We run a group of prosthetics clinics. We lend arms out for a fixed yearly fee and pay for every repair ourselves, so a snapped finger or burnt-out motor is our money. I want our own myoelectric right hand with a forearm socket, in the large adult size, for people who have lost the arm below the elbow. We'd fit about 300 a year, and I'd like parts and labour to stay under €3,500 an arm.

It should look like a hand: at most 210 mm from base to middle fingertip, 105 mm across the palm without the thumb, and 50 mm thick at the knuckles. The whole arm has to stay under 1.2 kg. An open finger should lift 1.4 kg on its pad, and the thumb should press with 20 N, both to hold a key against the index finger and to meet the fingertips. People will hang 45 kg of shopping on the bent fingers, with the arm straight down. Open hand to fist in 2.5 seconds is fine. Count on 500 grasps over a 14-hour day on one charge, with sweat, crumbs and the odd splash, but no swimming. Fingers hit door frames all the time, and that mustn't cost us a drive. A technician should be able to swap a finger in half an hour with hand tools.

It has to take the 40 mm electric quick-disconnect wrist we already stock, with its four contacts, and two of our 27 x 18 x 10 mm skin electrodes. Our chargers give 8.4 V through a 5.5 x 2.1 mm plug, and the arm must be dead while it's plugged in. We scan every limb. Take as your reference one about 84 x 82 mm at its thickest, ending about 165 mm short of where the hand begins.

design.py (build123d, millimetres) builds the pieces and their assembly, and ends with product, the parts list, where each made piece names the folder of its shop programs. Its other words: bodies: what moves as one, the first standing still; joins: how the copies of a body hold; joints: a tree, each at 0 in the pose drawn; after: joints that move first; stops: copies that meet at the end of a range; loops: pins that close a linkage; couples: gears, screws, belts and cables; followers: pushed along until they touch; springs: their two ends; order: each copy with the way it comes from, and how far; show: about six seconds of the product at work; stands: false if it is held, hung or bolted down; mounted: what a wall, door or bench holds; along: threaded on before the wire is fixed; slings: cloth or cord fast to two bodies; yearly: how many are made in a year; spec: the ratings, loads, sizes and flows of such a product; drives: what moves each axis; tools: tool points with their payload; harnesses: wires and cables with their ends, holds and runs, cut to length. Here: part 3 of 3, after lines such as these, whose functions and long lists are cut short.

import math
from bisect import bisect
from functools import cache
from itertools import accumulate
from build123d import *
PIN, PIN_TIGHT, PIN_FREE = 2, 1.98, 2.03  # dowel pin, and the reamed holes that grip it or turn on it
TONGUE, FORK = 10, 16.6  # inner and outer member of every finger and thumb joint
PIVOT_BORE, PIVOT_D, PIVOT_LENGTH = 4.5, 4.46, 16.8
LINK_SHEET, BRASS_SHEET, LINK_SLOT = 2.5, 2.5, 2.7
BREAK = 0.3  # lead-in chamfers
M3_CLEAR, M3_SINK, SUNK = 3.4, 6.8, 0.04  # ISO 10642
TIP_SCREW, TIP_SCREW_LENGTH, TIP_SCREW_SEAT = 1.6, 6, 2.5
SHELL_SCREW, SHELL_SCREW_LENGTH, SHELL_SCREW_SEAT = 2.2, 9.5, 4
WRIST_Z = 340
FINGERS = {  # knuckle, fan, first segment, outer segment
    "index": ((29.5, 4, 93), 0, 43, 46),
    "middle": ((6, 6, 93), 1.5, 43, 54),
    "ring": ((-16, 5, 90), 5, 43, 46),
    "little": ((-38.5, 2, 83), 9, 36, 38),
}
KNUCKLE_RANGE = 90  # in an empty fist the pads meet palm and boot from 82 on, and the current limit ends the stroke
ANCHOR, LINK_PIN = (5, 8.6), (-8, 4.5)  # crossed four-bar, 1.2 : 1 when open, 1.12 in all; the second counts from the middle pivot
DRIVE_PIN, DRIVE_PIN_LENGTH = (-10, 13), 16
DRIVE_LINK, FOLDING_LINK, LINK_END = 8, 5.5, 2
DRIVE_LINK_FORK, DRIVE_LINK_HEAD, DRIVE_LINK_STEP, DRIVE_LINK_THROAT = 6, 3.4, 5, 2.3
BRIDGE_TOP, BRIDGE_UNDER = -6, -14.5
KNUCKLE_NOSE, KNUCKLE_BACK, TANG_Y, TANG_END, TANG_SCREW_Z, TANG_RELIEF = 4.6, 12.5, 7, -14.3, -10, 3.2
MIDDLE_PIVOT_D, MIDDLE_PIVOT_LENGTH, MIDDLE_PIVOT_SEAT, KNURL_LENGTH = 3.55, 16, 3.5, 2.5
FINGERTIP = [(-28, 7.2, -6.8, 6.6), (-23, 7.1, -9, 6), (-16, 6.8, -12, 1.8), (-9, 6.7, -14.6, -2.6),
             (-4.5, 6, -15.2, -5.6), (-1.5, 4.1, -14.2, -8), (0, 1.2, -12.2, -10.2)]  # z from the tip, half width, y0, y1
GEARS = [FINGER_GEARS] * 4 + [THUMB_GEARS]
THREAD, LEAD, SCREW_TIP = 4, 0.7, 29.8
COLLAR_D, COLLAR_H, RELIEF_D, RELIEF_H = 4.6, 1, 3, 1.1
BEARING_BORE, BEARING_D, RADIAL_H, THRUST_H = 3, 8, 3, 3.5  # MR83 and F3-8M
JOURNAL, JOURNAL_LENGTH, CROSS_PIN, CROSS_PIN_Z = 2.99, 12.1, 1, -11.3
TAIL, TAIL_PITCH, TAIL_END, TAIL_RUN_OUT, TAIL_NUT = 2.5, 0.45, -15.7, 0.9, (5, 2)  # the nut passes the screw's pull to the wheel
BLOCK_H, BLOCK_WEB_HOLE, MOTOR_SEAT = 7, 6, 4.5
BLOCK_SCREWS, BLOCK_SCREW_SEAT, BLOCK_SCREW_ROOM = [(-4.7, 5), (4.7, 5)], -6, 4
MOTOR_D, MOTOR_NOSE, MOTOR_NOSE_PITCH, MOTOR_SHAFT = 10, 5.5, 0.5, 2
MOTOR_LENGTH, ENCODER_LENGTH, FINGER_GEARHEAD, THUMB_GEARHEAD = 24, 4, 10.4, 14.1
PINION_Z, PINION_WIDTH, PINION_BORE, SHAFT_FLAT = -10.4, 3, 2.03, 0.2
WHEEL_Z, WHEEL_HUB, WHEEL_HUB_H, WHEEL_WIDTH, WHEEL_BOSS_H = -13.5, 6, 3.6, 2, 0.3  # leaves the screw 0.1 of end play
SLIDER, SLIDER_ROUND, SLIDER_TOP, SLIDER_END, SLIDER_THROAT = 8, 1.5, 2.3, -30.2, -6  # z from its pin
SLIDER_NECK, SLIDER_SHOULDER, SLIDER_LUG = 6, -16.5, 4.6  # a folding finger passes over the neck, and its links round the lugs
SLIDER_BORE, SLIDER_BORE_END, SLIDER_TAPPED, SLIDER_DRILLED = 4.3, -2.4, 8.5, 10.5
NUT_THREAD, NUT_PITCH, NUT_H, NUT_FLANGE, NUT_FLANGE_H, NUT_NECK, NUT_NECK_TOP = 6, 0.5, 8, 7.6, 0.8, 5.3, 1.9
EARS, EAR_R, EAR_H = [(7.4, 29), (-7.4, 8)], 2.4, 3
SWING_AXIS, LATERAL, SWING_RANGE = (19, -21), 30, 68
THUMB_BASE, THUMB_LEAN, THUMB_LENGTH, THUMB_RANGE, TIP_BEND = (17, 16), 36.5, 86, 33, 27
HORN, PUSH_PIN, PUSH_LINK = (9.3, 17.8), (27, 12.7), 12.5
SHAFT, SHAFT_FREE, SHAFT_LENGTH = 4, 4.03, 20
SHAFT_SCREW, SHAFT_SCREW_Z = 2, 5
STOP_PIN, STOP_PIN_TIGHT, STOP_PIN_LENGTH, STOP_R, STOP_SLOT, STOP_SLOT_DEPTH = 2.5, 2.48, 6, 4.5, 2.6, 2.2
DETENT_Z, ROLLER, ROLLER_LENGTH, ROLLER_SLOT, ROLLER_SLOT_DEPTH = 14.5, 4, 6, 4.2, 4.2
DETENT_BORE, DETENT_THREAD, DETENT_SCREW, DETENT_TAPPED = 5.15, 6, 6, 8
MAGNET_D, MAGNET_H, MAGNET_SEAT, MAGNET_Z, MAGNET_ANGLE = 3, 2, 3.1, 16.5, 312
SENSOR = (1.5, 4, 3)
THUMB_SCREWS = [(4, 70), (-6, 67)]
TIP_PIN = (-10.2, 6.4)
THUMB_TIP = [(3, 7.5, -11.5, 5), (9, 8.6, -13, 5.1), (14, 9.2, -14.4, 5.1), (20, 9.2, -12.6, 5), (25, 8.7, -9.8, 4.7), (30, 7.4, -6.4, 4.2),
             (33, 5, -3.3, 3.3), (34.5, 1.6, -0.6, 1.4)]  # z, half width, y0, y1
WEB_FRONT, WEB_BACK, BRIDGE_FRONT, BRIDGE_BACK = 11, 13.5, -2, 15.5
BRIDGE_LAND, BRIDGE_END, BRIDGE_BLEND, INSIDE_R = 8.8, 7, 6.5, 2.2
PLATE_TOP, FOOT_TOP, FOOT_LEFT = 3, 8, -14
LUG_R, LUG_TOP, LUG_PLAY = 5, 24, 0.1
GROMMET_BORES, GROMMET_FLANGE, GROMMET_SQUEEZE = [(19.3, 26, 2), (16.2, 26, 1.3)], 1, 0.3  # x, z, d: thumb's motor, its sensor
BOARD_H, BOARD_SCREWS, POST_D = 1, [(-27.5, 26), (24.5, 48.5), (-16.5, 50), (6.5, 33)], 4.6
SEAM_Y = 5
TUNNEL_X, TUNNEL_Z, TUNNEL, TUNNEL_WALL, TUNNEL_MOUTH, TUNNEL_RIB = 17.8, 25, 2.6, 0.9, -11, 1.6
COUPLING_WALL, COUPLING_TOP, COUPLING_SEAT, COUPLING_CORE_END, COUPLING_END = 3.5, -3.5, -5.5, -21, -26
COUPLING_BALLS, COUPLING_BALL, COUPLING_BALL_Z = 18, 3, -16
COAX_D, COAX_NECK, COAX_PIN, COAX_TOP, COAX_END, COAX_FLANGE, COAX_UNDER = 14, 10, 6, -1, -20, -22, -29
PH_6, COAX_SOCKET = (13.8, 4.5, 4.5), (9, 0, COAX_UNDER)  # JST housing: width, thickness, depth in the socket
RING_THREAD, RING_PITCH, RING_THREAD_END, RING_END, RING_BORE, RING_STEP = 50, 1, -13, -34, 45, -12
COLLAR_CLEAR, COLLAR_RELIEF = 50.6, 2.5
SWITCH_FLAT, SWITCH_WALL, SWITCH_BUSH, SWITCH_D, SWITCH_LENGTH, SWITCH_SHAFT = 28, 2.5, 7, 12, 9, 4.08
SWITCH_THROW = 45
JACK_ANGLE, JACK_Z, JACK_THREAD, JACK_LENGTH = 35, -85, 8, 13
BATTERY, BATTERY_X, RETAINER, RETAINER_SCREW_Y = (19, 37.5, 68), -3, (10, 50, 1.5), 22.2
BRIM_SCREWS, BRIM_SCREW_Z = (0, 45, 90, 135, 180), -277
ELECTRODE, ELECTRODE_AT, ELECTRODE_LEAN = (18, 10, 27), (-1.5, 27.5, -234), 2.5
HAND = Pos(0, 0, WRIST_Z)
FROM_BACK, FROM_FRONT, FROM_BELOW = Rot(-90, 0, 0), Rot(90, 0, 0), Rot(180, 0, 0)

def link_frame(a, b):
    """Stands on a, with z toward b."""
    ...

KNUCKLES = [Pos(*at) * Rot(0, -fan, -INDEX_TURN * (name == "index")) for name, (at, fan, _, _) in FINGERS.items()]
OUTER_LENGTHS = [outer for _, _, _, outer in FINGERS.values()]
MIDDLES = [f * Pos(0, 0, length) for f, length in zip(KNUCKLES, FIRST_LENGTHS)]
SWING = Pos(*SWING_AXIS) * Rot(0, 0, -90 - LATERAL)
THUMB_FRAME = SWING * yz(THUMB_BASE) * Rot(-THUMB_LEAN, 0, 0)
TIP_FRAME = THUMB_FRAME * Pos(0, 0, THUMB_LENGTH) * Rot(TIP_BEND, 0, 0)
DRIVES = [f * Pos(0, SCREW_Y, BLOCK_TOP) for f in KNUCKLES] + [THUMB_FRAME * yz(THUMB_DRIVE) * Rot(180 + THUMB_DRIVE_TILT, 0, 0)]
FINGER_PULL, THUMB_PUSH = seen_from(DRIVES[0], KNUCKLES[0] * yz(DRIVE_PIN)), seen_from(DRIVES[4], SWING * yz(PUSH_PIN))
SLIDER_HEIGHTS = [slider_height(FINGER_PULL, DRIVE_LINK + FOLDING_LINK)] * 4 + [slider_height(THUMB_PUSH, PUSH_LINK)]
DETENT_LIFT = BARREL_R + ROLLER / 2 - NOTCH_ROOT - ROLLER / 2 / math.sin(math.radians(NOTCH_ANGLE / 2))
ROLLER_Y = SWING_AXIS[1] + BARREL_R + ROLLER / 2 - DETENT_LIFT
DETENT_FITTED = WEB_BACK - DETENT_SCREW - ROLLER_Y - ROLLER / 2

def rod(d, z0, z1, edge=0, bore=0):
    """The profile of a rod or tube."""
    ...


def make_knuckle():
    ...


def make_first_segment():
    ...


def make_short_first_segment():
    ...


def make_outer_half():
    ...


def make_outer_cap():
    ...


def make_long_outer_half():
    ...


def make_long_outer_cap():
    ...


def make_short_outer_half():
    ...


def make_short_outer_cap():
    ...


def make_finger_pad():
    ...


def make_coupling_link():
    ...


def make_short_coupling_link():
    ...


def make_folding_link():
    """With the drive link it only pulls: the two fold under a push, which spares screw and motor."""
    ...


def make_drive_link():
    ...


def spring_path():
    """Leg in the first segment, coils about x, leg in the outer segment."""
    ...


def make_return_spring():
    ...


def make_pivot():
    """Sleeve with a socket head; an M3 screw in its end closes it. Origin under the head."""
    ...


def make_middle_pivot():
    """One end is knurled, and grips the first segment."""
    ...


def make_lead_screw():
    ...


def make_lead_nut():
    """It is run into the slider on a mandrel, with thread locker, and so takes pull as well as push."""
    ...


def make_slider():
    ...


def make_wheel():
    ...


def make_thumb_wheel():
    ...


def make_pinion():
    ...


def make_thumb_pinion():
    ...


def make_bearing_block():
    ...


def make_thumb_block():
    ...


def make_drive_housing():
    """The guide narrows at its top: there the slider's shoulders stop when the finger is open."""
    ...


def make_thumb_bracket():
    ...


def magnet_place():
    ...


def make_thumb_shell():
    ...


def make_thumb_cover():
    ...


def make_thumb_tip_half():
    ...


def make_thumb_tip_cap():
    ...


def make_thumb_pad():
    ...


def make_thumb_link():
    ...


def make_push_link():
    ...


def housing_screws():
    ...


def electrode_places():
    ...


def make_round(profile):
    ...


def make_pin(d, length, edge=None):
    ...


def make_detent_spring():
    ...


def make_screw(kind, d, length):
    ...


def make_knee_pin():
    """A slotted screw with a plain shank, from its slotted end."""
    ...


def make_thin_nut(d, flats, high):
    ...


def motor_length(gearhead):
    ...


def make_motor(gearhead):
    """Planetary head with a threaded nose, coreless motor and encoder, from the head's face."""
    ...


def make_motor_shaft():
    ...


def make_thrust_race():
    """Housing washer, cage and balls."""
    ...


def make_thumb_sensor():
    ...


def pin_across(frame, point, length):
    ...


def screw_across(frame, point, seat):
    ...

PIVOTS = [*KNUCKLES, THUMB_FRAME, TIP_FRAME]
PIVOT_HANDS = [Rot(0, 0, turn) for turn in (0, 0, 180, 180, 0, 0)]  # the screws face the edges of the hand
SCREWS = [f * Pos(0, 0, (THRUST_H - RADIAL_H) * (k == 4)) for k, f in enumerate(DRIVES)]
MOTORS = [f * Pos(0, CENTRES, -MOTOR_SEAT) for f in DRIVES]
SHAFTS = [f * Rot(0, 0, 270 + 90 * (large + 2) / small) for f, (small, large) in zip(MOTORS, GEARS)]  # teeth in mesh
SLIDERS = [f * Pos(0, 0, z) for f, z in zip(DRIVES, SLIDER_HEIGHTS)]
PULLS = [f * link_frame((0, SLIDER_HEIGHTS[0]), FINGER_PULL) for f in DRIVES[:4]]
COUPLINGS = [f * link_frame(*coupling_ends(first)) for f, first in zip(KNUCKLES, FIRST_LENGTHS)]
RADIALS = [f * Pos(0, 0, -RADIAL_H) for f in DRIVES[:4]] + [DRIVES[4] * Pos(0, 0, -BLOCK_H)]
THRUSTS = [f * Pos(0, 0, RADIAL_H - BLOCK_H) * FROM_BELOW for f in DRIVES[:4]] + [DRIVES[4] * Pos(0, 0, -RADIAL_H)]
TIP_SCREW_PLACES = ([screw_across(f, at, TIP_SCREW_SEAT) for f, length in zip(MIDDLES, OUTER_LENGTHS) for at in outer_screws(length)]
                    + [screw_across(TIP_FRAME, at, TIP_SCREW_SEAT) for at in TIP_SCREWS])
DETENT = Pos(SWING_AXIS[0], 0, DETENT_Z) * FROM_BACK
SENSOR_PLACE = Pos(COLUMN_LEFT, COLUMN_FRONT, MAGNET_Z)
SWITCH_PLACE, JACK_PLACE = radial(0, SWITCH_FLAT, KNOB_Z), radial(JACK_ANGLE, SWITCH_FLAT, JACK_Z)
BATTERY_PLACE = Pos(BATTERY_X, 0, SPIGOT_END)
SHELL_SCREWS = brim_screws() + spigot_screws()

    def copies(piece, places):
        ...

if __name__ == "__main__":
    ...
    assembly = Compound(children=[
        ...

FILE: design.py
        *copies(make_drive_housing(), DRIVES[:4]),  # Drive housing
        *copies(make_screw("cap", 2, 6), [f * Pos(0, -EAR_H, 0) * FROM_FRONT for f in housing_screws()]),  # Housing screw
        *copies(make_bearing_block(), DRIVES[:4]),  # Bearing block
        HAND * DRIVES[4] * make_thumb_block(),  # Thumb block-1
        *copies(make_screw("pan", TIP_SCREW, 12),
                [f * Pos(*at, BLOCK_SCREW_SEAT) * FROM_BELOW for f in DRIVES[:4] for at in BLOCK_SCREWS]),  # Block screw
        *copies(make_motor(FINGER_GEARHEAD), MOTORS[:4]),  # Finger motor
        *copies(make_motor_shaft(), SHAFTS[:4]),  # Finger motor shaft
        HAND * MOTORS[4] * make_motor(THUMB_GEARHEAD),  # Thumb motor-1
        HAND * SHAFTS[4] * make_motor_shaft(),  # Thumb motor shaft-1
        *copies(make_pinion(), [f * Pos(0, 0, PINION_Z + MOTOR_SEAT) for f in SHAFTS[:4]]),  # Pinion
        *copies(make_wheel(), [f * Pos(0, 0, WHEEL_Z) for f in SCREWS[:4]]),  # Wheel
        HAND * SHAFTS[4] * Pos(0, 0, PINION_Z + MOTOR_SEAT) * make_thumb_pinion(),  # Thumb pinion-1
        HAND * SCREWS[4] * Pos(0, 0, WHEEL_Z) * make_thumb_wheel(),  # Thumb wheel-1
        *copies(make_round(rod(CROSS_PIN + 0.08, 0, WHEEL_HUB, 0.1, bore=0.6)),
                [pin_across(f, (0, CROSS_PIN_Z), WHEEL_HUB) for f in SCREWS]),  # Wheel pin
        *copies(make_thin_nut(TAIL, *TAIL_NUT), [f * Pos(0, 0, WHEEL_Z) * FROM_BELOW for f in SCREWS]),  # Wheel nut
        *copies(make_lead_screw(), SCREWS),  # Lead screw
        *copies(make_round(rod(BEARING_D, 0, RADIAL_H, 0.15, bore=5)), RADIALS),  # Bearing outer ring
        *copies(make_round(rod(4.95, 0, RADIAL_H, bore=BEARING_BORE)), RADIALS),  # Bearing inner ring
        *copies(make_thrust_race(), THRUSTS),  # Thrust race
        *copies(make_round(rod(BEARING_D - 0.2, THRUST_H - 1, THRUST_H, bore=BEARING_BORE)), THRUSTS),  # Thrust washer
        *copies(make_lead_nut(), [f * Pos(0, 0, SLIDER_END - NUT_FLANGE_H) for f in SLIDERS]),  # Lead nut
        *copies(make_slider(), SLIDERS),  # Slider
        *copies(make_pin(PIN, SLIDER_NECK), [pin_across(f, (0, 0), SLIDER_NECK) for f in SLIDERS]),  # Slider pin
        *copies(make_folding_link(), PULLS),  # Folding link
        *copies(make_knee_pin(), [screw_across(f, (0, FOLDING_LINK), DRIVE_LINK_FORK / 2) for f in PULLS]),  # Knee pin
        *copies(make_drive_link(), [f * Pos(0, 0, FOLDING_LINK) for f in PULLS]),  # Drive link
        *copies(make_pin(PIN, DRIVE_PIN_LENGTH), [pin_across(f, DRIVE_PIN, DRIVE_PIN_LENGTH) for f in KNUCKLES]),  # Drive pin
        *copies(make_knuckle(), KNUCKLES),  # Knuckle
        *copies(make_screw("sunk", 3, 12), [f * Pos(0, KNUCKLE_BACK - SUNK, TANG_SCREW_Z) * FROM_BACK for f in KNUCKLES]),  # Knuckle screw
        *copies(make_pivot(), [pin_across(f * hand, (0, 0), PIVOT_LENGTH) for f, hand in zip(PIVOTS, PIVOT_HANDS)]),  # Pivot
        *copies(make_screw("button", 3, 5),
                [screw_across(f * hand, (0, 0), PIVOT_LENGTH / 2) for f, hand in zip(PIVOTS, PIVOT_HANDS)]),  # Pivot screw
        *copies(make_first_segment(), KNUCKLES[:3]),  # First segment
        HAND * KNUCKLES[3] * make_short_first_segment(),  # Short first segment-1
        *copies(make_coupling_link(), COUPLINGS[:3]),  # Coupling link
        HAND * COUPLINGS[3] * make_short_coupling_link(),  # Short coupling link-1
        *copies(make_pin(PIN, TONGUE), [*(pin_across(f, ANCHOR, TONGUE) for f in KNUCKLES),
                                        *(pin_across(SWING, at, TONGUE) for at in (HORN, PUSH_PIN))]),  # Anchor pin
        *copies(make_pin(PIN, TONGUE), [*(pin_across(f, LINK_PIN, TONGUE) for f in MIDDLES),
                                        pin_across(TIP_FRAME, TIP_PIN, TONGUE)]),  # Link pin
        *copies(make_middle_pivot(), [pin_across(f, (0, 0), MIDDLE_PIVOT_LENGTH) for f in MIDDLES]),  # Middle pivot
        *copies(make_return_spring(), MIDDLES),  # Return spring
        *copies(make_outer_half(), MIDDLES[::2]),  # Outer half
        *copies(make_outer_cap(), MIDDLES[::2]),  # Outer cap
        HAND * MIDDLES[1] * make_long_outer_half(),  # Long outer half-1
        HAND * MIDDLES[1] * make_long_outer_cap(),  # Long outer cap-1
        HAND * MIDDLES[3] * make_short_outer_half(),  # Short outer half-1
        HAND * MIDDLES[3] * make_short_outer_cap(),  # Short outer cap-1
        *copies(make_finger_pad(), [f * Pos(0, 0, length) for f, length in zip(MIDDLES, OUTER_LENGTHS)]),  # Finger pad
        *copies(make_screw("pan", TIP_SCREW, TIP_SCREW_LENGTH), TIP_SCREW_PLACES),  # Tip screw
        HAND * SWING * make_thumb_bracket(),  # Thumb bracket-1
        HAND * Pos(*SWING_AXIS, PLATE_TOP + 0.5) * make_pin(SHAFT, SHAFT_LENGTH),  # Swing shaft-1
        HAND * Pos(SWING_AXIS[0], SWING_AXIS[1] - LUG_R, SHAFT_SCREW_Z) * FROM_FRONT * make_screw("set", SHAFT_SCREW, 3),  # Shaft screw-1
        HAND * Pos(SWING_AXIS[0], SWING_AXIS[1] + STOP_R, PLATE_TOP) * make_pin(STOP_PIN, STOP_PIN_LENGTH),  # Stop pin-1
        HAND * Pos(SWING_AXIS[0], ROLLER_Y, DETENT_Z - ROLLER_LENGTH / 2) * make_pin(ROLLER, ROLLER_LENGTH, BREAK),  # Detent roller-1
        HAND * DETENT * Pos(0, 0, WEB_BACK - DETENT_SCREW - DETENT_FITTED) * make_detent_spring(),  # Detent spring-1

        HAND * DETENT * Pos(0, 0, WEB_BACK) * make_screw("set", DETENT_THREAD, DETENT_SCREW),  # Detent screw-1
        HAND * SWING * magnet_place() * make_pin(MAGNET_D, MAGNET_H, 0),  # Magnet-1
        HAND * SENSOR_PLACE * make_thumb_sensor(),  # Thumb sensor-1
        HAND * THUMB_FRAME * make_thumb_shell(),  # Thumb shell-1
        HAND * THUMB_FRAME * make_thumb_cover(),  # Thumb cover-1
        *copies(make_screw("pan", SHELL_SCREW, SHELL_SCREW_LENGTH),
                [screw_across(THUMB_FRAME, at, SHELL_SCREW_SEAT) for at in THUMB_SCREWS]),  # Thumb screw
        HAND * DRIVES[4] * link_frame((0, SLIDER_HEIGHTS[4]), THUMB_PUSH) * make_push_link(),  # Push link-1
        HAND * THUMB_FRAME * make_thumb_link(),  # Thumb link-1
        HAND * TIP_FRAME * make_thumb_tip_half(),  # Thumb tip half-1
        HAND * TIP_FRAME * make_thumb_tip_cap(),  # Thumb tip cap-1
        HAND * TIP_FRAME * make_thumb_pad(),  # Thumb pad-1
    ])


# ---- The product

X, Y, Z, LEFT, FRONT, DOWN = (1, 0, 0), (0, 1, 0), (0, 0, 1), (-1, 0, 0), (0, -1, 0), (0, 0, -1)
DIGITS = [*FINGERS, "thumb"]
FIRSTS = ["First segment-1", "First segment-2", "First segment-3", "Short first segment-1"]
LINKS = ["Coupling link-1", "Coupling link-2", "Coupling link-3", "Short coupling link-1"]
HALVES = ["Outer half-1", "Long outer half-1", "Outer half-2", "Short outer half-1"]
CAPS = [name.replace("half", "cap") for name in HALVES]
STATORS = [f"Finger motor-{k}" for k in range(1, 5)] + ["Thumb motor-1"]
ROTORS = [name.replace("-", " shaft-") for name in STATORS]
BLOCKS = [f"Bearing block-{k}" for k in range(1, 5)] + ["Thumb block-1"]
PINIONS = [f"Pinion-{k}" for k in range(1, 5)] + ["Thumb pinion-1"]
WHEELS = [f"Wheel-{k}" for k in range(1, 5)] + ["Thumb wheel-1"]
AT_BRIM, AT_SPIGOT = slice(len(BRIM_SCREWS)), slice(len(BRIM_SCREWS), None)


def spot(frame=Location(), x=0, y=0, z=0):
    return [round(v, 4) for v in (HAND * frame * Pos(x, y, z)).position]


def here(x, y, z):
    return [x, y, z + WRIST_Z]


def way(frame, direction):
    return [round(v, 6) for v in (frame * Pos(Vector(direction).normalized())).position - frame.position]


def named(piece, first, last):
    return [f"{piece}-{k}" for k in range(first, last + 1)]


def of_digit(k, *pieces):
    return [f"{piece}-{k + 1}" for piece in pieces]


def hinge(name, on, moves, frame, point=(0, 0), axis=X, **more):
    return {"name": name, "type": "hinge", "on": on, "moves": moves, "at": spot(frame, 0, *point), "axis": way(frame, axis), **more}


def pinned(a, b, frame, point):
    return {"between": [a, b], "at": spot(frame, 0, *point), "axis": way(frame, X)}


def put(what, direction=None, travel=25, frame=Location()):
    step = {"put": [what] if isinstance(what, str) else what}
    return step | {"from": way(frame, direction), "travel": travel} if direction else step


def group(name, *steps):
    return {"group": name, "steps": list(steps)}


def made(material, finish, *names, **more):
    return {name: {"folder": name.lower().replace(" ", "_"), "material": material, "finish": finish, **more} for name in names}


def bought(what, *names, **more):
    return {name: {"bought": what, **more} for name in names}


def thread(male, d, pitch, z0, z1):
    return [{"male": male, "d": d, "pitch": pitch, "from": [0, 0, z0], "to": [0, 0, z1]}]


def drive_bodies(k, name):
    return {f"{name} rotor": [ROTORS[k], PINIONS[k]],
            f"{name} screw": [WHEELS[k], *of_digit(k, "Lead screw", "Wheel pin", "Wheel nut", "Bearing inner ring", "Thrust washer")],
            f"{name} slider": of_digit(k, "Slider", "Lead nut", "Slider pin")}


def finger_bodies(k, name):
    return {f"{name} first": [FIRSTS[k], *of_digit(k, "Middle pivot")],
            f"{name} outer": [HALVES[k], CAPS[k], *of_digit(k, "Finger pad", "Return spring"), *named("Tip screw", 3 * k + 1, 3 * k + 3)],
            f"{name} link": [LINKS[k], *of_digit(k, "Link pin")],
            f"{name} folding link": of_digit(k, "Folding link"),
            f"{name} drive link": of_digit(k, "Drive link", "Knee pin", "Drive pin")}


def drive_joints(k, name):
    carrier, stroke = ("thumb", 7) if name == "thumb" else ("palm", 23.3)
    return [hinge(f"{name} rotor", carrier, f"{name} rotor", MOTORS[k], axis=Z),
            hinge(f"{name} screw", carrier, f"{name} screw", DRIVES[k], axis=Z),
            hinge(f"{name} slider", carrier, f"{name} slider", SLIDERS[k], axis=Z, type="slide",
                  range=[0, stroke] if name == "thumb" else [-stroke, 0])]


def finger_joints(k, name):
    return [hinge(name, "palm", f"{name} first", KNUCKLES[k], range=[0, KNUCKLE_RANGE]),
            hinge(f"{name} middle joint", f"{name} first", f"{name} outer", MIDDLES[k]),
            hinge(f"{name} link", "palm", f"{name} link", KNUCKLES[k], ANCHOR),
            hinge(f"{name} folding link", f"{name} slider", f"{name} folding link", SLIDERS[k]),
            hinge(f"{name} fold", f"{name} folding link", f"{name} drive link", PULLS[k], (0, FOLDING_LINK))]


def drive_steps(k, name):
    """Block, bearings, screw, motor, gears and slider of one drive."""
    f, (radial_side, thrust_side) = DRIVES[k], (DOWN, Z) if name == "thumb" else (Z, DOWN)
    return [put(BLOCKS[k]),
            put(of_digit(k, "Bearing outer ring", "Bearing inner ring"), radial_side, 8, f),
            put(of_digit(k, "Thrust race", "Thrust washer"), thrust_side, 8, f),
            put(of_digit(k, "Lead screw"), Z, 20, f), put([STATORS[k], ROTORS[k]], Z, 45, f),
            group(f"{name} slider", put(of_digit(k, "Slider")), put(of_digit(k, "Lead nut"), DOWN, 10, f),
                  put("Push link-1" if name == "thumb" else of_digit(k, "Folding link"), Z, 8, f), put(of_digit(k, "Slider pin"), X, 12, f)),
            put(f"@{name} slider", Z, 40, f),
            *([] if name == "thumb" else [put(of_digit(k, "Drive housing"), Z, 70, f), put(named("Block screw", 2 * k + 1, 2 * k + 2), DOWN, 20, f)]),
            put(WHEELS[k], DOWN, 12, f), put(of_digit(k, "Wheel pin"), X, 12, f), put(of_digit(k, "Wheel nut"), DOWN, 6, f),
            put(PINIONS[k], DOWN, 10, f)]


def finger_steps(k, name):
    """A drive, its finger, and the screwed pin that joins them. The drive pin is pressed on the bench, over a forked anvil in the pocket."""
    f = KNUCKLES[k]
    return [group(f"{name} drive", *drive_steps(k, name)),
            put(f"@{name} drive", FRONT, 50), put(named("Housing screw", 2 * k + 1, 2 * k + 2), FRONT, 40, f),
            group(f"{name} finger", put(LINKS[k]), put(of_digit(k, "Link pin"), X, 12, f), put(HALVES[k], LEFT, 12, f),
                  put(of_digit(k, "Finger pad"), X, 16, f), put(of_digit(k, "Return spring"), X, 12, f), put(CAPS[k], X, 14, f),
                  put(named("Tip screw", 3 * k + 1, 3 * k + 3), X, 14, f), put(FIRSTS[k], DOWN, 55, COUPLINGS[k]),
                  put(of_digit(k, "Middle pivot"), X, 20, f), put(of_digit(k, "Knuckle"), DOWN, 20, f),
                  put(of_digit(k, "Anchor pin"), X, 16, f), *pivot_steps(k),
                  put(of_digit(k, "Drive link"), DOWN, 12, f), put(of_digit(k, "Drive pin"), X, 18, f)),
            put(f"@{name} finger", Z, 35, f), put(of_digit(k, "Knuckle screw"), Y, 20, f), put(of_digit(k, "Knee pin"), X, 10, f)]


def pivot_steps(k):
    f = PIVOTS[k] * PIVOT_HANDS[k]
    return [put(of_digit(k, "Pivot"), LEFT, 22, f), put(of_digit(k, "Pivot screw"), X, 10, f)]


def shell_steps(piece, which):
    return [put(f"{piece}-{k}", Z, 12, place) for k, place in enumerate(SHELL_SCREWS, 1)][which]


def each(steps, names):
    return [item for k, name in enumerate(names) for item in steps(k, name)]


def motor_nets(n):
    return [f"M{n}_A", f"M{n}_B", "GND", "+3V3", f"M{n}_ENC_A", f"M{n}_ENC_B"]


def wire_end(copy, by, frame, at, out, row=X, **more):
    return {"on": copy, "by": by, "at": spot(frame, *at), "out": way(frame, out), "row": way(frame, row), **more}


def plugged(ref, board="Main board-1", **more):
    return {"board": board, "ref": ref, **more}


def in_grommet(k):
    x, z, _ = GROMMET_BORES[k]
    return {"by": "Grommet-1", "at": here(x, (WEB_FRONT + WEB_BACK + GROMMET_FLANGE) / 2, z), "along": Y, "after": "Grommet-1"}


def straight_through(nets, a, b, size, colours, amps):
    return [[net, f"{a}.{k}", f"{b}.{k}", f"{size} {colour}", load] for k, (net, colour, load) in enumerate(zip(nets, colours, amps), 1)]


def motor_wires(k):
    return straight_through(motor_nets(k + 1), "motor", "board", "AWG30 flex", ("red", "blue", "black", "orange", "white", "yellow"),
                            (MOTOR_AMPS, MOTOR_AMPS, 0.01, 0.01, 0.001, 0.001))


def finger_lead(k, name):
    top = motor_length(FINGER_GEARHEAD)
    window = spot(MOTORS[k], 0, WEB_FRONT - MOTORS[k].position.Y, top + 4.5)
    return {"name": f"{name.capitalize()} motor lead", "after": "Board screw-1",
            "ends": {"motor": wire_end(STATORS[k], "lead", MOTORS[k], (0, 1.5, top), Z, pitch=0.7),
                     "board": plugged(f"J{k + 1}", keyed="it reaches only its own socket")},
            "runs": [["motor", FINGER_LEADS[k], window, "board"]], "wires": motor_wires(k)}


def electrode_lead(k, signal):
    hand = 1 - 2 * k
    return {"name": f"Electrode lead, {signal.lower()}", "after": f"Electrode-{k + 1}",
            "ends": {"skin": wire_end(f"Electrode-{k + 1}", "lead", electrode_places()[k], (-4 * hand, ELECTRODE[1] - 0.9, ELECTRODE[2] / 2), Z,
                                      pitch=0.8),
                     "board": plugged(f"J{k + 2}", "Power board-1", keyed="colour of the signal wire")},
            "holds": {name: {"by": "tape", "on": "Inner socket-1", "at": here(-5.5, y * hand, z), "along": (0, -slope * hand, 1)}
                      for name, y, z, slope in (("side", 29.6, -200, 0.1), ("end", 20.6, -170, 0.7))},
            "runs": [{"via": ["skin", 23, "side", 32, "end", ELECTRODE_LOOP, here(0, 8 * hand, -156), here(22, 8 * hand, -152),
                              here(14, 22 * hand, -146), here(-12, 20 * hand, -143), "board"], "cover": "twisted"}],
            "wires": straight_through(["VSENSE", signal, "GND"], "skin", "board", "AWG28 silicone", ("red", ("white", "yellow")[k], "black"),
                                      (0.005, 0.001, 0.005))}


HOOK_LOAD, HOOK_ARM = 440, 20  # a bag of 45 kg hangs on the bent fingers, in line with the forearm
MOTOR_AMPS, SUPPLY_AMPS, CHARGE_AMPS, SUPPLY_WIRE, FINGER_LEADS = 0.3, 0.8, 0.7, "AWG26 silicone", (29, 26, 24, 32)
ELECTRODE_LOOP, WRIST_LOOP = 125, 80  # enough to plug them in with the wrist tube or the hand held 50 off
POWER_NETS = ["CHARGE", "CHARGER", "PACK_GND", "VBAT", "OPEN", "GND", "CLOSE"]
SENSOR_NETS, WRIST_NETS = ["+3V3", "GND", "OPPOSED"], ["VBAT", "VBAT", "GND", "GND", "OPEN", "CLOSE"]
ALLOY, STAINLESS, NYLON, RUBBER = "aluminium 7075-T6", "stainless steel 303", "PA12", "rubber EPDM"
FINGER_MOTOR = "coreless DC motor 10 x 24 mm, 6 V 1.5 W, with 4:1 planetary gearhead and magnetic encoder"
THUMB_MOTOR = FINGER_MOTOR.replace("4:1", "16:1")
COUPLING = "quick-disconnect wrist unit 40 mm, ball lock and rotation ratchet"
COAXIAL = "coaxial wrist connector with leads, 4-pole slip ring 5 A"
SWITCH = "rotary on-off power switch 12 V 5 A, with detent and knurled shaft"

product = {
    "name": "Myoelectric hand with forearm socket",
    "yearly": 300,
    "pieces": {
        **made(NYLON, "#0b0d1c plastic", "Inner socket", "Forearm shell", "Wrist tube"),
        **made("foam", "black foam", "Electrode cushion"),
        **made(NYLON, "#2c3649 plastic", "First segment", "Short first segment", "Outer half", "Outer cap", "Long outer half",
               "Long outer cap", "Short outer half", "Short outer cap", "Thumb shell", "Thumb cover", "Thumb tip half", "Thumb tip cap",
               "Back cover"),
        **made(NYLON, "black plastic", "Palm shell", "Drive housing"),
        **made(RUBBER, "#222a3b rubber", "Gaiter", "Thumb boot", "Finger pad", "Thumb pad", "Button", "Grommet"),
        **made(ALLOY, "#343c4c anodised", "Chassis", "Knuckle", "Wrist plate"),
        **made(ALLOY, "aluminium", "Thumb bracket", "Bearing block", "Thumb block"),
        **made("aluminium 6061-T6", "aluminium", "Slider", threads=thread(False, NUT_THREAD, NUT_PITCH, SLIDER_END, SLIDER_END + SLIDER_TAPPED)),
        **made("aluminium 5052-H32", "aluminium", "Battery strap"),
        **made("aluminium 6061-T6", "#0a0c1a anodised", "Wrist collar",
               threads=thread(False, RING_THREAD, RING_PITCH, RING_THREAD_END, COUPLING_TOP - COLLAR_RELIEF)),
        **made("aluminium 6061-T6", "aluminium", "Lamination ring",
               threads=thread(True, RING_THREAD, RING_PITCH, COUPLING_SEAT, RING_THREAD_END)),
        **made(STAINLESS, "stainless steel", "Pivot", "Middle pivot", "Pinion", "Thumb pinion"),
        **made(STAINLESS, "stainless steel", "Lead screw",
               threads=thread(True, THREAD, LEAD, SCREW_TIP, COLLAR_H + RELIEF_H)
               + thread(True, TAIL, TAIL_PITCH, TAIL_END, -JOURNAL_LENGTH - TAIL_RUN_OUT)),
        **made("phosphor bronze", "bronze", "Lead nut",
               threads=thread(False, THREAD, LEAD, 0, NUT_H) + thread(True, NUT_THREAD, NUT_PITCH, NUT_H, NUT_NECK_TOP)),
        **made("brass C360", "brass", "Wheel", "Thumb wheel", "Drive link"),
        **made("brass C260", "brass", "Folding link", "Push link"),
        **made("stainless steel 304", "stainless steel", "Coupling link", "Short coupling link", "Thumb link"),
        **made("stainless spring steel 301", "stainless steel", "Return spring", "Detent spring"),
        **made("acetal (POM)", "#0b0d30 plastic", "Knob"),
        **made("FR4", "green", "Main board", "Power board"),
        **bought(FINGER_MOTOR, "Finger motor", grams=18, finish="steel",
                 threads=thread(True, MOTOR_NOSE, MOTOR_NOSE_PITCH, 0, MOTOR_SEAT - BLOCK_H)),
        **bought(THUMB_MOTOR, "Thumb motor", grams=19, finish="steel",
                 threads=thread(True, MOTOR_NOSE, MOTOR_NOSE_PITCH, 0, MOTOR_SEAT - BLOCK_H)),
        **bought(FINGER_MOTOR, "Finger motor shaft", grams=0.3, material="hardened shaft steel", finish="steel"),
        **bought(THUMB_MOTOR, "Thumb motor shaft", grams=0.3, material="hardened shaft steel", finish="steel"),
        **bought("ball bearing MR83-ZZ, 3 x 8 x 3", "Bearing outer ring", "Bearing inner ring", material="bearing steel 100Cr6", finish="steel"),
        **bought("thrust ball bearing F3-8M, 3 x 8 x 3.5", "Thrust race", "Thrust washer", material="bearing steel 100Cr6", finish="steel"),
        **bought(COUPLING, "Coupling core", grams=34, finish="stainless steel"),
        **bought(COUPLING, "Coupling cup", grams=30, finish="aluminium"),
        **bought(COAXIAL, "Coaxial socket", grams=5, finish="black plastic"),
        **bought(COAXIAL, "Coaxial plug", grams=9, finish="black plastic"),
        **bought("Li-ion battery pack 2S 18650, 7.4 V 2350 mAh, with protection board, 3 A slow fuse and thermistor", "Battery",
                 grams=96, finish="blue plastic"),
        **bought("myoelectric electrode sensor 27 x 18 x 10, 5 to 19 V", "Electrode", grams=4.4, finish="grey plastic"),
        **bought(SWITCH, "Power switch", grams=4, finish="black plastic", threads=thread(True, SWITCH_BUSH, 0.75, 2.2, -SWITCH_WALL)),
        **bought(SWITCH, "Switch shaft", grams=1.3, finish="brass"),
        **bought("panel nut M7 x 0.75", "Switch nut", material="brass C360", threads=thread(False, SWITCH_BUSH, 0.75, 0, 1.8)),
        **bought("panel nut M8 x 1", "Socket nut", material="brass C360", threads=thread(False, JACK_THREAD, 1, 0, 2)),
        **bought("JACK 5.5x2.1", "Charging socket"),
        **bought("Hall sensor TO-92S, 3.3 V, 3 mT, with leads", "Thumb sensor", grams=0.05, finish="black plastic"),
        **bought("MAGNET 3x2", "Magnet"),
        **bought("cylindrical roller DIN 5402 4 x 6", "Detent roller", material="bearing steel 100Cr6", finish="steel"),
        **bought("spring pin ISO 8752 1 x 6", "Wheel pin", material="stainless spring steel 301"),
        **bought("slotted headless screw with shank ISO 2342 M2 x 6", "Knee pin", material=STAINLESS, finish="stainless steel",
                 threads=thread(True, PIN, 0.4, -DRIVE_LINK_FORK, -(DRIVE_LINK_FORK + LINK_SLOT) / 2)),
        **bought("ISO4032 M2.5", "Wheel nut"),
        **bought("ISO2338 2x6", "Slider pin"),
        **bought("ISO2338 2x10", "Anchor pin", "Link pin"),
        **bought("hardened dowel pin ISO 8734 2 x 16", "Drive pin", material="hardened shaft steel", finish="steel"),
        **bought("hardened dowel pin ISO 8734 2.5 x 6", "Stop pin", material="hardened shaft steel", finish="steel"),
        **bought("ISO2338 4x20", "Swing shaft"),
        **bought("ISO4026 M2x3", "Shaft screw"),
        **bought("ISO4026 M6x6", "Detent screw"),
        **bought("ISO4762 M2x6", "Housing screw"),
        **bought("ISO4762 M2x16", "Cover screw"),
        **bought("ISO4762 M3x12", "Wrist screw"),
        **bought("ISO7045 M2x5", "Board screw"),
        **bought("ISO7380 M3x5", "Pivot screw", finish="stainless steel"),
        **bought("ISO10642 M3x6", "Shell screw", finish="blackened stainless steel"),
        **bought("ISO10642 M3x12", "Knuckle screw"),
        **bought("TAPPING 1.6x6", "Tip screw", finish="stainless steel"),
        **bought("TAPPING 1.6x12", "Block screw"),
        **bought("TAPPING 2.2x9.5", "Thumb screw", "Strap screw", finish="stainless steel"),
        **bought("INSERT M2x3", "Cover insert"),
        **bought("INSERT M3x4", "Shell insert"),
    },
    "bodies": {
        "forearm": ["Inner socket-1"],
        "knob": ["Knob-1", "Switch shaft-1"],
        "palm": ["Chassis-1", "Wrist plate-1", "Coupling core-1", "Coaxial socket-1", "Main board-1", "Back cover-1", "Button-1",
                 "Palm shell-1", "Gaiter-1", "Swing shaft-1", "Shaft screw-1", "Stop pin-1", "Detent spring-1", "Detent screw-1",
                 "Thumb sensor-1", "Grommet-1", *named("Wrist screw", 1, 4), *named("Board screw", 1, len(BOARD_SCREWS)),
                 *named("Cover screw", 1, 3), *named("Cover insert", 1, 3), *named("Housing screw", 1, 8), *named("Block screw", 1, 8),
                 *each(lambda k, _: of_digit(k, "Drive housing", "Bearing block", "Finger motor", "Bearing outer ring", "Thrust race",
                                             "Knuckle", "Knuckle screw", "Anchor pin", "Pivot", "Pivot screw"), FINGERS)],
        **{body: members for k, name in enumerate(FINGERS) for body, members in finger_bodies(k, name).items()},
        # The boot is fast to gaiter and thumb, not to the bracket, and flexes between them
        "thumb bracket": ["Thumb bracket-1", "Magnet-1", "Anchor pin-5", "Anchor pin-6", "Pivot-5", "Pivot screw-5", "Thumb boot-1"],
        "detent": ["Detent roller-1"],
        "thumb": ["Thumb shell-1", "Thumb cover-1", "Thumb screw-1", "Thumb screw-2", "Thumb block-1", "Thumb motor-1",
                  "Bearing outer ring-5", "Thrust race-5", "Pivot-6", "Pivot screw-6"],
        "thumb tip": ["Thumb tip half-1", "Thumb tip cap-1", "Thumb pad-1", "Tip screw-13", "Tip screw-14"],
        "thumb link": ["Thumb link-1", "Link pin-5"],
        "push link": ["Push link-1"],
        **{body: members for k, name in enumerate(DIGITS) for body, members in drive_bodies(k, name).items()},
    },
    # Fasteners in metal threads, the motors' noses and the collar take a removable thread locker that suits plastics.
    "joins": [
        *each(lambda k, _: [[*of_digit(k, "Slider", "Slider pin"), "press"], [WHEELS[k], *of_digit(k, "Wheel pin"), "press"],
                            [*of_digit(k, "Lead screw", "Wheel pin"), "press"]], DIGITS),
        *[[shaft, gear, "glue"] for shaft, gear in zip(ROTORS, PINIONS)],  # retaining compound; the flat carries the torque
        *each(lambda k, _: [[*of_digit(k, a, b), "press"] for a, b in (("Drive link", "Drive pin"), ("Knuckle", "Anchor pin"))], FINGERS),
        *[[FIRSTS[k], f"Middle pivot-{k + 1}", "press"] for k in range(4)],
        *[[link, f"Link pin-{k + 1}", "press"] for k, link in enumerate([*LINKS, "Thumb link-1"])],
        *[["Thumb bracket-1", pin, "press"] for pin in named("Anchor pin", 5, 6)],
        ["Chassis-1", "Stop pin-1", "press"], ["Chassis-1", "Grommet-1", "press"], ["Switch shaft-1", "Knob-1", "press"],
        # The coupling's own retaining rings hold the connector's halves
        ["Coupling core-1", "Coaxial socket-1", "press"], ["Coupling cup-1", "Coaxial plug-1", "press"],
        *[["Back cover-1", insert, "press"] for insert in named("Cover insert", 1, 3)],  # knurled, and set hot
        *[["Inner socket-1" if k < len(BRIM_SCREWS) else "Wrist tube-1", f"Shell insert-{k + 1}", "press"]
          for k in range(len(SHELL_SCREWS))],  # knurled, and set hot
        *[[f"Electrode-{k}", f"Electrode cushion-{k}", "glue"] for k in (1, 2)],  # self-adhesive
        *[[shell, f"Finger pad-{k + 1}", "glue"] for k in range(4) for shell in (HALVES[k], CAPS[k])],
        *[[shell, "Thumb pad-1", "glue"] for shell in ("Thumb tip half-1", "Thumb tip cap-1")],  # primer and cyanoacrylate, all over the seats
        ["Wrist tube-1", "Lamination ring-1", "glue"],
        ["Thumb bracket-1", "Magnet-1", "glue"], ["Chassis-1", "Thumb sensor-1", "glue"],
        ["Back cover-1", "Button-1", "glue"], ["Palm shell-1", "Gaiter-1", "snap"], ["Gaiter-1", "Thumb boot-1", "glue"],
        ["Thumb boot-1", "Thumb cover-1", "glue"], ["Thumb boot-1", "Thumb shell-1", "glue"],  # a cement that peels off for service
    ],
    "joints": [
        hinge("wrist", "forearm", "palm", Location(), (0, COUPLING_BALL_Z), Z, holds_by=["Coupling cup-1", "Coupling core-1"]),
        hinge("power knob", "forearm", "knob", SWITCH_PLACE, axis=Z, range=[0, SWITCH_THROW], holds_by=["Power switch-1", "Switch shaft-1"]),
        *each(finger_joints, FINGERS),
        hinge("thumb swing", "palm", "thumb bracket", SWING, (0, DETENT_Z), DOWN, range=[0, SWING_RANGE],
              holds_by=["Detent roller-1", "Thumb bracket-1"]),
        hinge("detent", "palm", "detent", DETENT, (0, ROLLER_Y), Z, type="slide", range=[0, DETENT_LIFT + 0.1]),
        hinge("thumb", "thumb bracket", "thumb", THUMB_FRAME, range=[0, THUMB_RANGE]),
        hinge("thumb end joint", "thumb", "thumb tip", TIP_FRAME),
        hinge("thumb link", "thumb bracket", "thumb link", SWING, HORN),
        *each(drive_joints, DIGITS),
        hinge("push link", "thumb slider", "push link", SLIDERS[4]),
    ],
    "stops": [*({"joint": "thumb swing", "at": end, "between": ["Thumb bracket-1", "Stop pin-1"]} for end in (0, SWING_RANGE)),
              *({"joint": f"{name} slider", "at": 0, "between": of_digit(k, "Slider", "Drive housing")} for k, name in enumerate(FINGERS)),
              {"joint": "thumb slider", "at": 0, "between": ["Lead nut-5", "Thumb shell-1"]}],
    "followers": [{"joint": "detent", "between": ["Detent roller-1", "Thumb bracket-1"], "toward": -1}],
    # The return spring keeps each drive pin in the end of its curved slot. Along the slot, a knock folds an open finger onto the palm
    #   (the little one by 75 degrees)
    "loops": [
        *each(lambda k, name: [pinned(f"{name} link", f"{name} outer", MIDDLES[k], LINK_PIN),
                               pinned(f"{name} drive link", f"{name} first", KNUCKLES[k], DRIVE_PIN)], FINGERS),
        pinned("thumb link", "thumb tip", TIP_FRAME, TIP_PIN),
        pinned("push link", "thumb bracket", SWING, PUSH_PIN),
    ],
    "couples": each(lambda k, name: [
        {"follows": f"{name} screw", "drive": f"{name} slider", "ratio": -360 / LEAD, "between": of_digit(k, "Lead screw", "Lead nut")},
        {"follows": f"{name} rotor", "drive": f"{name} screw", "ratio": -GEARS[k][1] / GEARS[k][0], "between": [PINIONS[k], WHEELS[k]]}], DIGITS),
    "springs": [
        *[{"copy": f"Return spring-{k + 1}", "from": [f"{name} first", spot(MIDDLES[k], *spring_path()[0] @ 0)],
           "to": [f"{name} outer", spot(MIDDLES[k], *spring_path()[-1] @ 1)]} for k, name in enumerate(FINGERS)],
        {"copy": "Detent spring-1", "from": ["palm", spot(DETENT, z=WEB_BACK - DETENT_SCREW)],
         "to": ["detent", spot(DETENT, z=WEB_BACK - DETENT_SCREW - DETENT_FITTED)]},
    ],
    "slings": [["Thumb boot-1", "palm", "thumb"]],
    # Motor: 15200 rpm free on 7.4 V, 1.3 mN m without end, 4.6 mN m at 1 A. The screws pass on 35 %, and lock themselves.
    # Thumb: 26.5 : 1 gives 6.7 mm/s and, at 0.83 A, 240 N on a crank of 10.5; its key grip is 24 N.
    "drives": [
        *[{"joint": name, "by": [STATORS[k], ROTORS[k]], "rated": 0.63, "peak": 2.2, "speed": 48} for k, name in enumerate(FINGERS)],
        {"joint": "thumb", "by": [STATORS[4], ROTORS[4]], "rated": 0.85, "peak": 2.5, "speed": 36},
    ],
    "tools": [
        *[{"on": f"Finger pad-{k + 1}", "at": spot(MIDDLES[k], 0, FINGERTIP[3][2], length + FINGERTIP[3][0]), "payload_kg": 1.4}
          for k, length in enumerate(OUTER_LENGTHS)],
        {"on": "Thumb pad-1", "at": spot(TIP_FRAME, 0, THUMB_TIP[3][2], THUMB_TIP[3][0]), "payload_kg": 2},
    ],
    # Rails: VBAT, 7.4 V from the pack through its fuse, the power switch and the wrist's slip rings; 1.5 A without end, and 4 A at
    #   most, which the controller shares among the motors. +3V3, 60 mA from regulator U5, for controller, radio, encoders and sensor.
    # Motors, limited to 1 A (the thumb's to 0.83 A), and their encoders: index J1 and middle J2 on bridge U2, ring J3 and
    #   little J4 on U3, thumb J5 on U4.
    # Sensors: thumb position on J6; the electrodes on J7, through two slip rings. There are no brakes, as the screws lock themselves.
    #   The electrodes draw VSENSE through a 50 mA resettable fuse on the power board.
    # Stop: the knob on the forearm cuts VBAT, and the hand stays as it is. With the first opening after that, at 0.3 A, the sliders
    #   stall on their stops, and the encoders count from there.
    # Charging: from the maker's isolated 8.4 V charger, through fuse, clamp and ideal diode on the power board. Its plug opens the
    #   socket's third contact, which parts GND from the pack, so the arm is dead meanwhile.
    "harnesses": [
        *[finger_lead(k, name) for k, name in enumerate(FINGERS)],
        {"name": "Thumb motor lead", "after": "Thumb motor-1",
         "ends": {"motor": wire_end("Thumb motor-1", "lead", MOTORS[4], (-3.2, 3.9, motor_length(THUMB_GEARHEAD) - ENCODER_LENGTH / 2), Y, Z, pitch=0.7),
                  "board": plugged("J5", after="Board screw-1", keyed="it reaches only its own socket")},
         "holds": {"grommet": in_grommet(0)},
         "runs": [["motor", 56, here(21, -20, 27), *(here(TUNNEL_X, y, TUNNEL_Z + 0.2) for y in (TUNNEL_MOUTH, SEAM_Y)), "grommet", 13, "board"]],
         "wires": motor_wires(4)},
        {"name": "Thumb sensor lead", "after": "Board screw-1",
         "ends": {"sensor": wire_end("Thumb sensor-1", "lead", SENSOR_PLACE, (-SENSOR[0] / 2, SENSOR[1], 0), Y, Z, pitch=1),
                  "board": plugged("J6")},
         "holds": {"grommet": in_grommet(1)},
         "runs": [["sensor", 27, here(12.5, 3, 25.5), "grommet", 12.5, "board"]],
         "wires": straight_through(SENSOR_NETS, "sensor", "board", "AWG32 flex", ("orange", "black", "green"), (0.005, 0.005, 0.001))},
        {"name": "Wrist lead", "after": "Board screw-1",
         "ends": {"rings": wire_end("Coaxial socket-1", "lead", Location(), (0, 0, COAX_TOP), Z, pitch=1.2),
                  "board": plugged("J7", fitted_in_place=True)},
         "runs": [["rings", 35, here(-1, 2, 10), here(-4, WEB_FRONT, 12), "board"]],
         "wires": [[net, f"rings.{ring}", f"board.{k}", wire, amps] for k, (net, (ring, wire, amps)) in enumerate(zip(WRIST_NETS, [
             *[(1, f"{SUPPLY_WIRE} red", SUPPLY_AMPS)] * 2, *[(2, f"{SUPPLY_WIRE} black", SUPPLY_AMPS)] * 2,
             (3, "AWG28 silicone white", 0.001), (4, "AWG28 silicone yellow", 0.001)]), 1)]},
        *[electrode_lead(k, signal) for k, signal in enumerate(WRIST_NETS[4:])],
        {"name": "Power", "after": "Knob-1",
         "ends": {"pack": wire_end("Battery-1", "JST PH 6", BATTERY_PLACE, (0, 0, BATTERY[2]), Z, Y, after="Battery-1", keyed="red housing"),
                  "switch": wire_end("Power switch-1", "solder", SWITCH_PLACE, (0, 0, -SWITCH_WALL - SWITCH_LENGTH), DOWN, Y, pitch=4),
                  "charger": wire_end("Charging socket-1", "solder", JACK_PLACE, (0, 0, -JACK_LENGTH), DOWN, Y, pitch=3),
                  "board": plugged("J1", "Power board-1", after="Strap screw-1"),
                  "wrist": wire_end("Coaxial plug-1", "JST PH 6", Location(), COAX_SOCKET, DOWN, Y, keyed="white housing")},
         "holds": {"fork": {"at": here(9.5, -7, -52), "along": DOWN}, "lower fork": {"at": here(11, -3, -90), "along": DOWN}},
         "runs": [["pack", 30, here(3, -5, -36), "fork"], ["fork", 19, "switch"], ["fork", 40, "lower fork"],
                  ["lower fork", 15, "charger"], ["lower fork", 41, here(17, -8, -108), "board"],
                  ["fork", WRIST_LOOP, here(11, -14, -74), here(17, -13, -55), here(12, -2, -42), "wrist"]],
         "wires": [*[[net, a, b, f"{SUPPLY_WIRE} {colour}", SUPPLY_AMPS] for k in (1, 2) for net, a, b, colour in (
                       ("PACK", f"pack.{k}", "switch.1", "red"), ("VBAT", "switch.2", f"wrist.{k}", "red"),
                       ("PACK_GND", f"pack.{k + 2}", "charger.2", "black"), ("GND", "charger.3", f"wrist.{k + 2}", "black"))],
                   *[[net, end, f"board.{k}", wire, amps] for k, (net, (end, wire, amps)) in enumerate(zip(POWER_NETS, [
                       ("pack.5", f"{SUPPLY_WIRE} orange", CHARGE_AMPS), ("charger.1", f"{SUPPLY_WIRE} violet", CHARGE_AMPS),
                       ("pack.6", f"{SUPPLY_WIRE} black", 0.01), ("switch.2", f"{SUPPLY_WIRE} red", 0.01),
                       ("wrist.5", "AWG28 silicone white", 0.001), ("charger.3", f"{SUPPLY_WIRE} black", 0.01),
                       ("wrist.6", "AWG28 silicone yellow", 0.001)]), 1)]]},
    ],
    "order": [
        put("Inner socket-1"),
        *[put(f"{piece}-{k}", Y, 25, f) for k, f in enumerate(electrode_places(), 1) for piece in ("Electrode", "Electrode cushion")],
        *shell_steps("Shell insert", AT_BRIM), put("Forearm shell-1", Z, 130), *shell_steps("Shell screw", AT_BRIM),
        group("power section", put("Wrist tube-1"), *shell_steps("Shell insert", AT_SPIGOT),
              put("Charging socket-1", Z, 16, JACK_PLACE), put("Socket nut-1", DOWN, 13, JACK_PLACE),
              put(["Power switch-1", "Switch shaft-1"], LEFT, 14), put("Switch nut-1", X, 12), put("Knob-1", X, 12),
              put("Battery-1", DOWN, 75), put("Battery strap-1", DOWN, 10), put("Power board-1", DOWN, 10),
              put(named("Strap screw", 1, 2), DOWN, 15), put("Lamination ring-1", Z, 20)),
        put("@power section", Z, 30), *shell_steps("Shell screw", AT_SPIGOT),
        group("hand", put("Chassis-1"), put("Thumb sensor-1", Z, 12),
              *[step for k, name in reversed(list(enumerate(FINGERS))) for step in finger_steps(k, name)],
              put("Detent roller-1", FRONT, 20),
              group("thumb", *drive_steps(4, "thumb"), put("Thumb shell-1", LEFT, 20, THUMB_FRAME),
                    put("Thumb cover-1", X, 20, THUMB_FRAME), put(named("Thumb screw", 1, 2), X, 20, THUMB_FRAME),
                    group("thumb tip", put("Thumb link-1"), put("Link pin-5", X, 12, TIP_FRAME), put("Thumb tip half-1", LEFT, 15, TIP_FRAME),
                          put("Thumb pad-1", X, 20, TIP_FRAME), put("Thumb tip cap-1", X, 15, TIP_FRAME),
                          put(named("Tip screw", 13, 14), X, 15, TIP_FRAME)),
                    put("@thumb tip", FRONT, 30, THUMB_FRAME),
                    group("bracket", put("Thumb bracket-1"), put("Magnet-1", Z, 6, SWING * magnet_place())),
                    put("@bracket", DOWN, 25), put(named("Anchor pin", 5, 6), X, 16, SWING), *pivot_steps(4), *pivot_steps(5)),
              # The thumb's plug goes ahead, through the loose palm shell, between the wheels and through the web.
              put(["@thumb", "Palm shell-1"], FRONT, 40), put(["Swing shaft-1", "Stop pin-1"], DOWN), put("Shaft screw-1", FRONT, 8),
              put("Detent spring-1", Y, 35), put("Detent screw-1", Y, 12),
              put("Wrist plate-1", DOWN, 10), put("Wrist collar-1", DOWN, 10), put(["Coupling core-1", "Coupling cup-1"], DOWN, 30),
              put(named("Wrist screw", 1, 4), DOWN, 40), put(["Coaxial socket-1", "Coaxial plug-1"], DOWN, 30),
              put("Main board-1", Y), put(named("Board screw", 1, len(BOARD_SCREWS)), Y), put("Grommet-1", Y, 8),
              group("cover", put("Back cover-1"), put(named("Cover insert", 1, 3), FRONT), put("Button-1", Y)),
              put("@cover", Y, 35), put(named("Cover screw", 1, 3), FRONT, 45),
              put("Gaiter-1", FRONT, 40), put("Thumb boot-1", Z, 150, THUMB_FRAME)),
        put("@hand", Z, 45),
    ],
    "show": [
        {"move": {"thumb swing": SWING_RANGE, "wrist": -35}, "seconds": 1},
        {"move": {"thumb": 11, "index": 38.5, "middle": 35.5, "ring": 75, "little": 75}, "seconds": 1.3},
        {"move": {name: 0 for name in DIGITS}, "seconds": 1.3},
        {"move": {"thumb swing": 0, "wrist": 25}, "seconds": 1},
        {"move": {"index": 55, "middle": 65, "ring": 72, "little": 76}, "seconds": 1.3},
        {"move": {"thumb": 26}, "seconds": 0.7},
        {"move": {"wrist": 0, **{name: 0 for name in DIGITS}}, "seconds": 1.3},
    ],
    "stands": False,
    "mounted": ["Inner socket-1"],  # the wearer's limb holds it
    "spec": {"grams": 1050,  # the hand's 540 and an estimate for the forearm
             "volts": 7.4,
             "loads": [{"on": "Chassis-1", "newtons": HOOK_LOAD, "way": Z, "at": spot(KNUCKLES[1], -BRIDGE_LAND, -HOOK_ARM, BRIDGE_TOP)},
                       *({"joint": name, "newton_metres": HOOK_LOAD / len(FINGERS) * HOOK_ARM / 1000} for name in FINGERS)]},
}
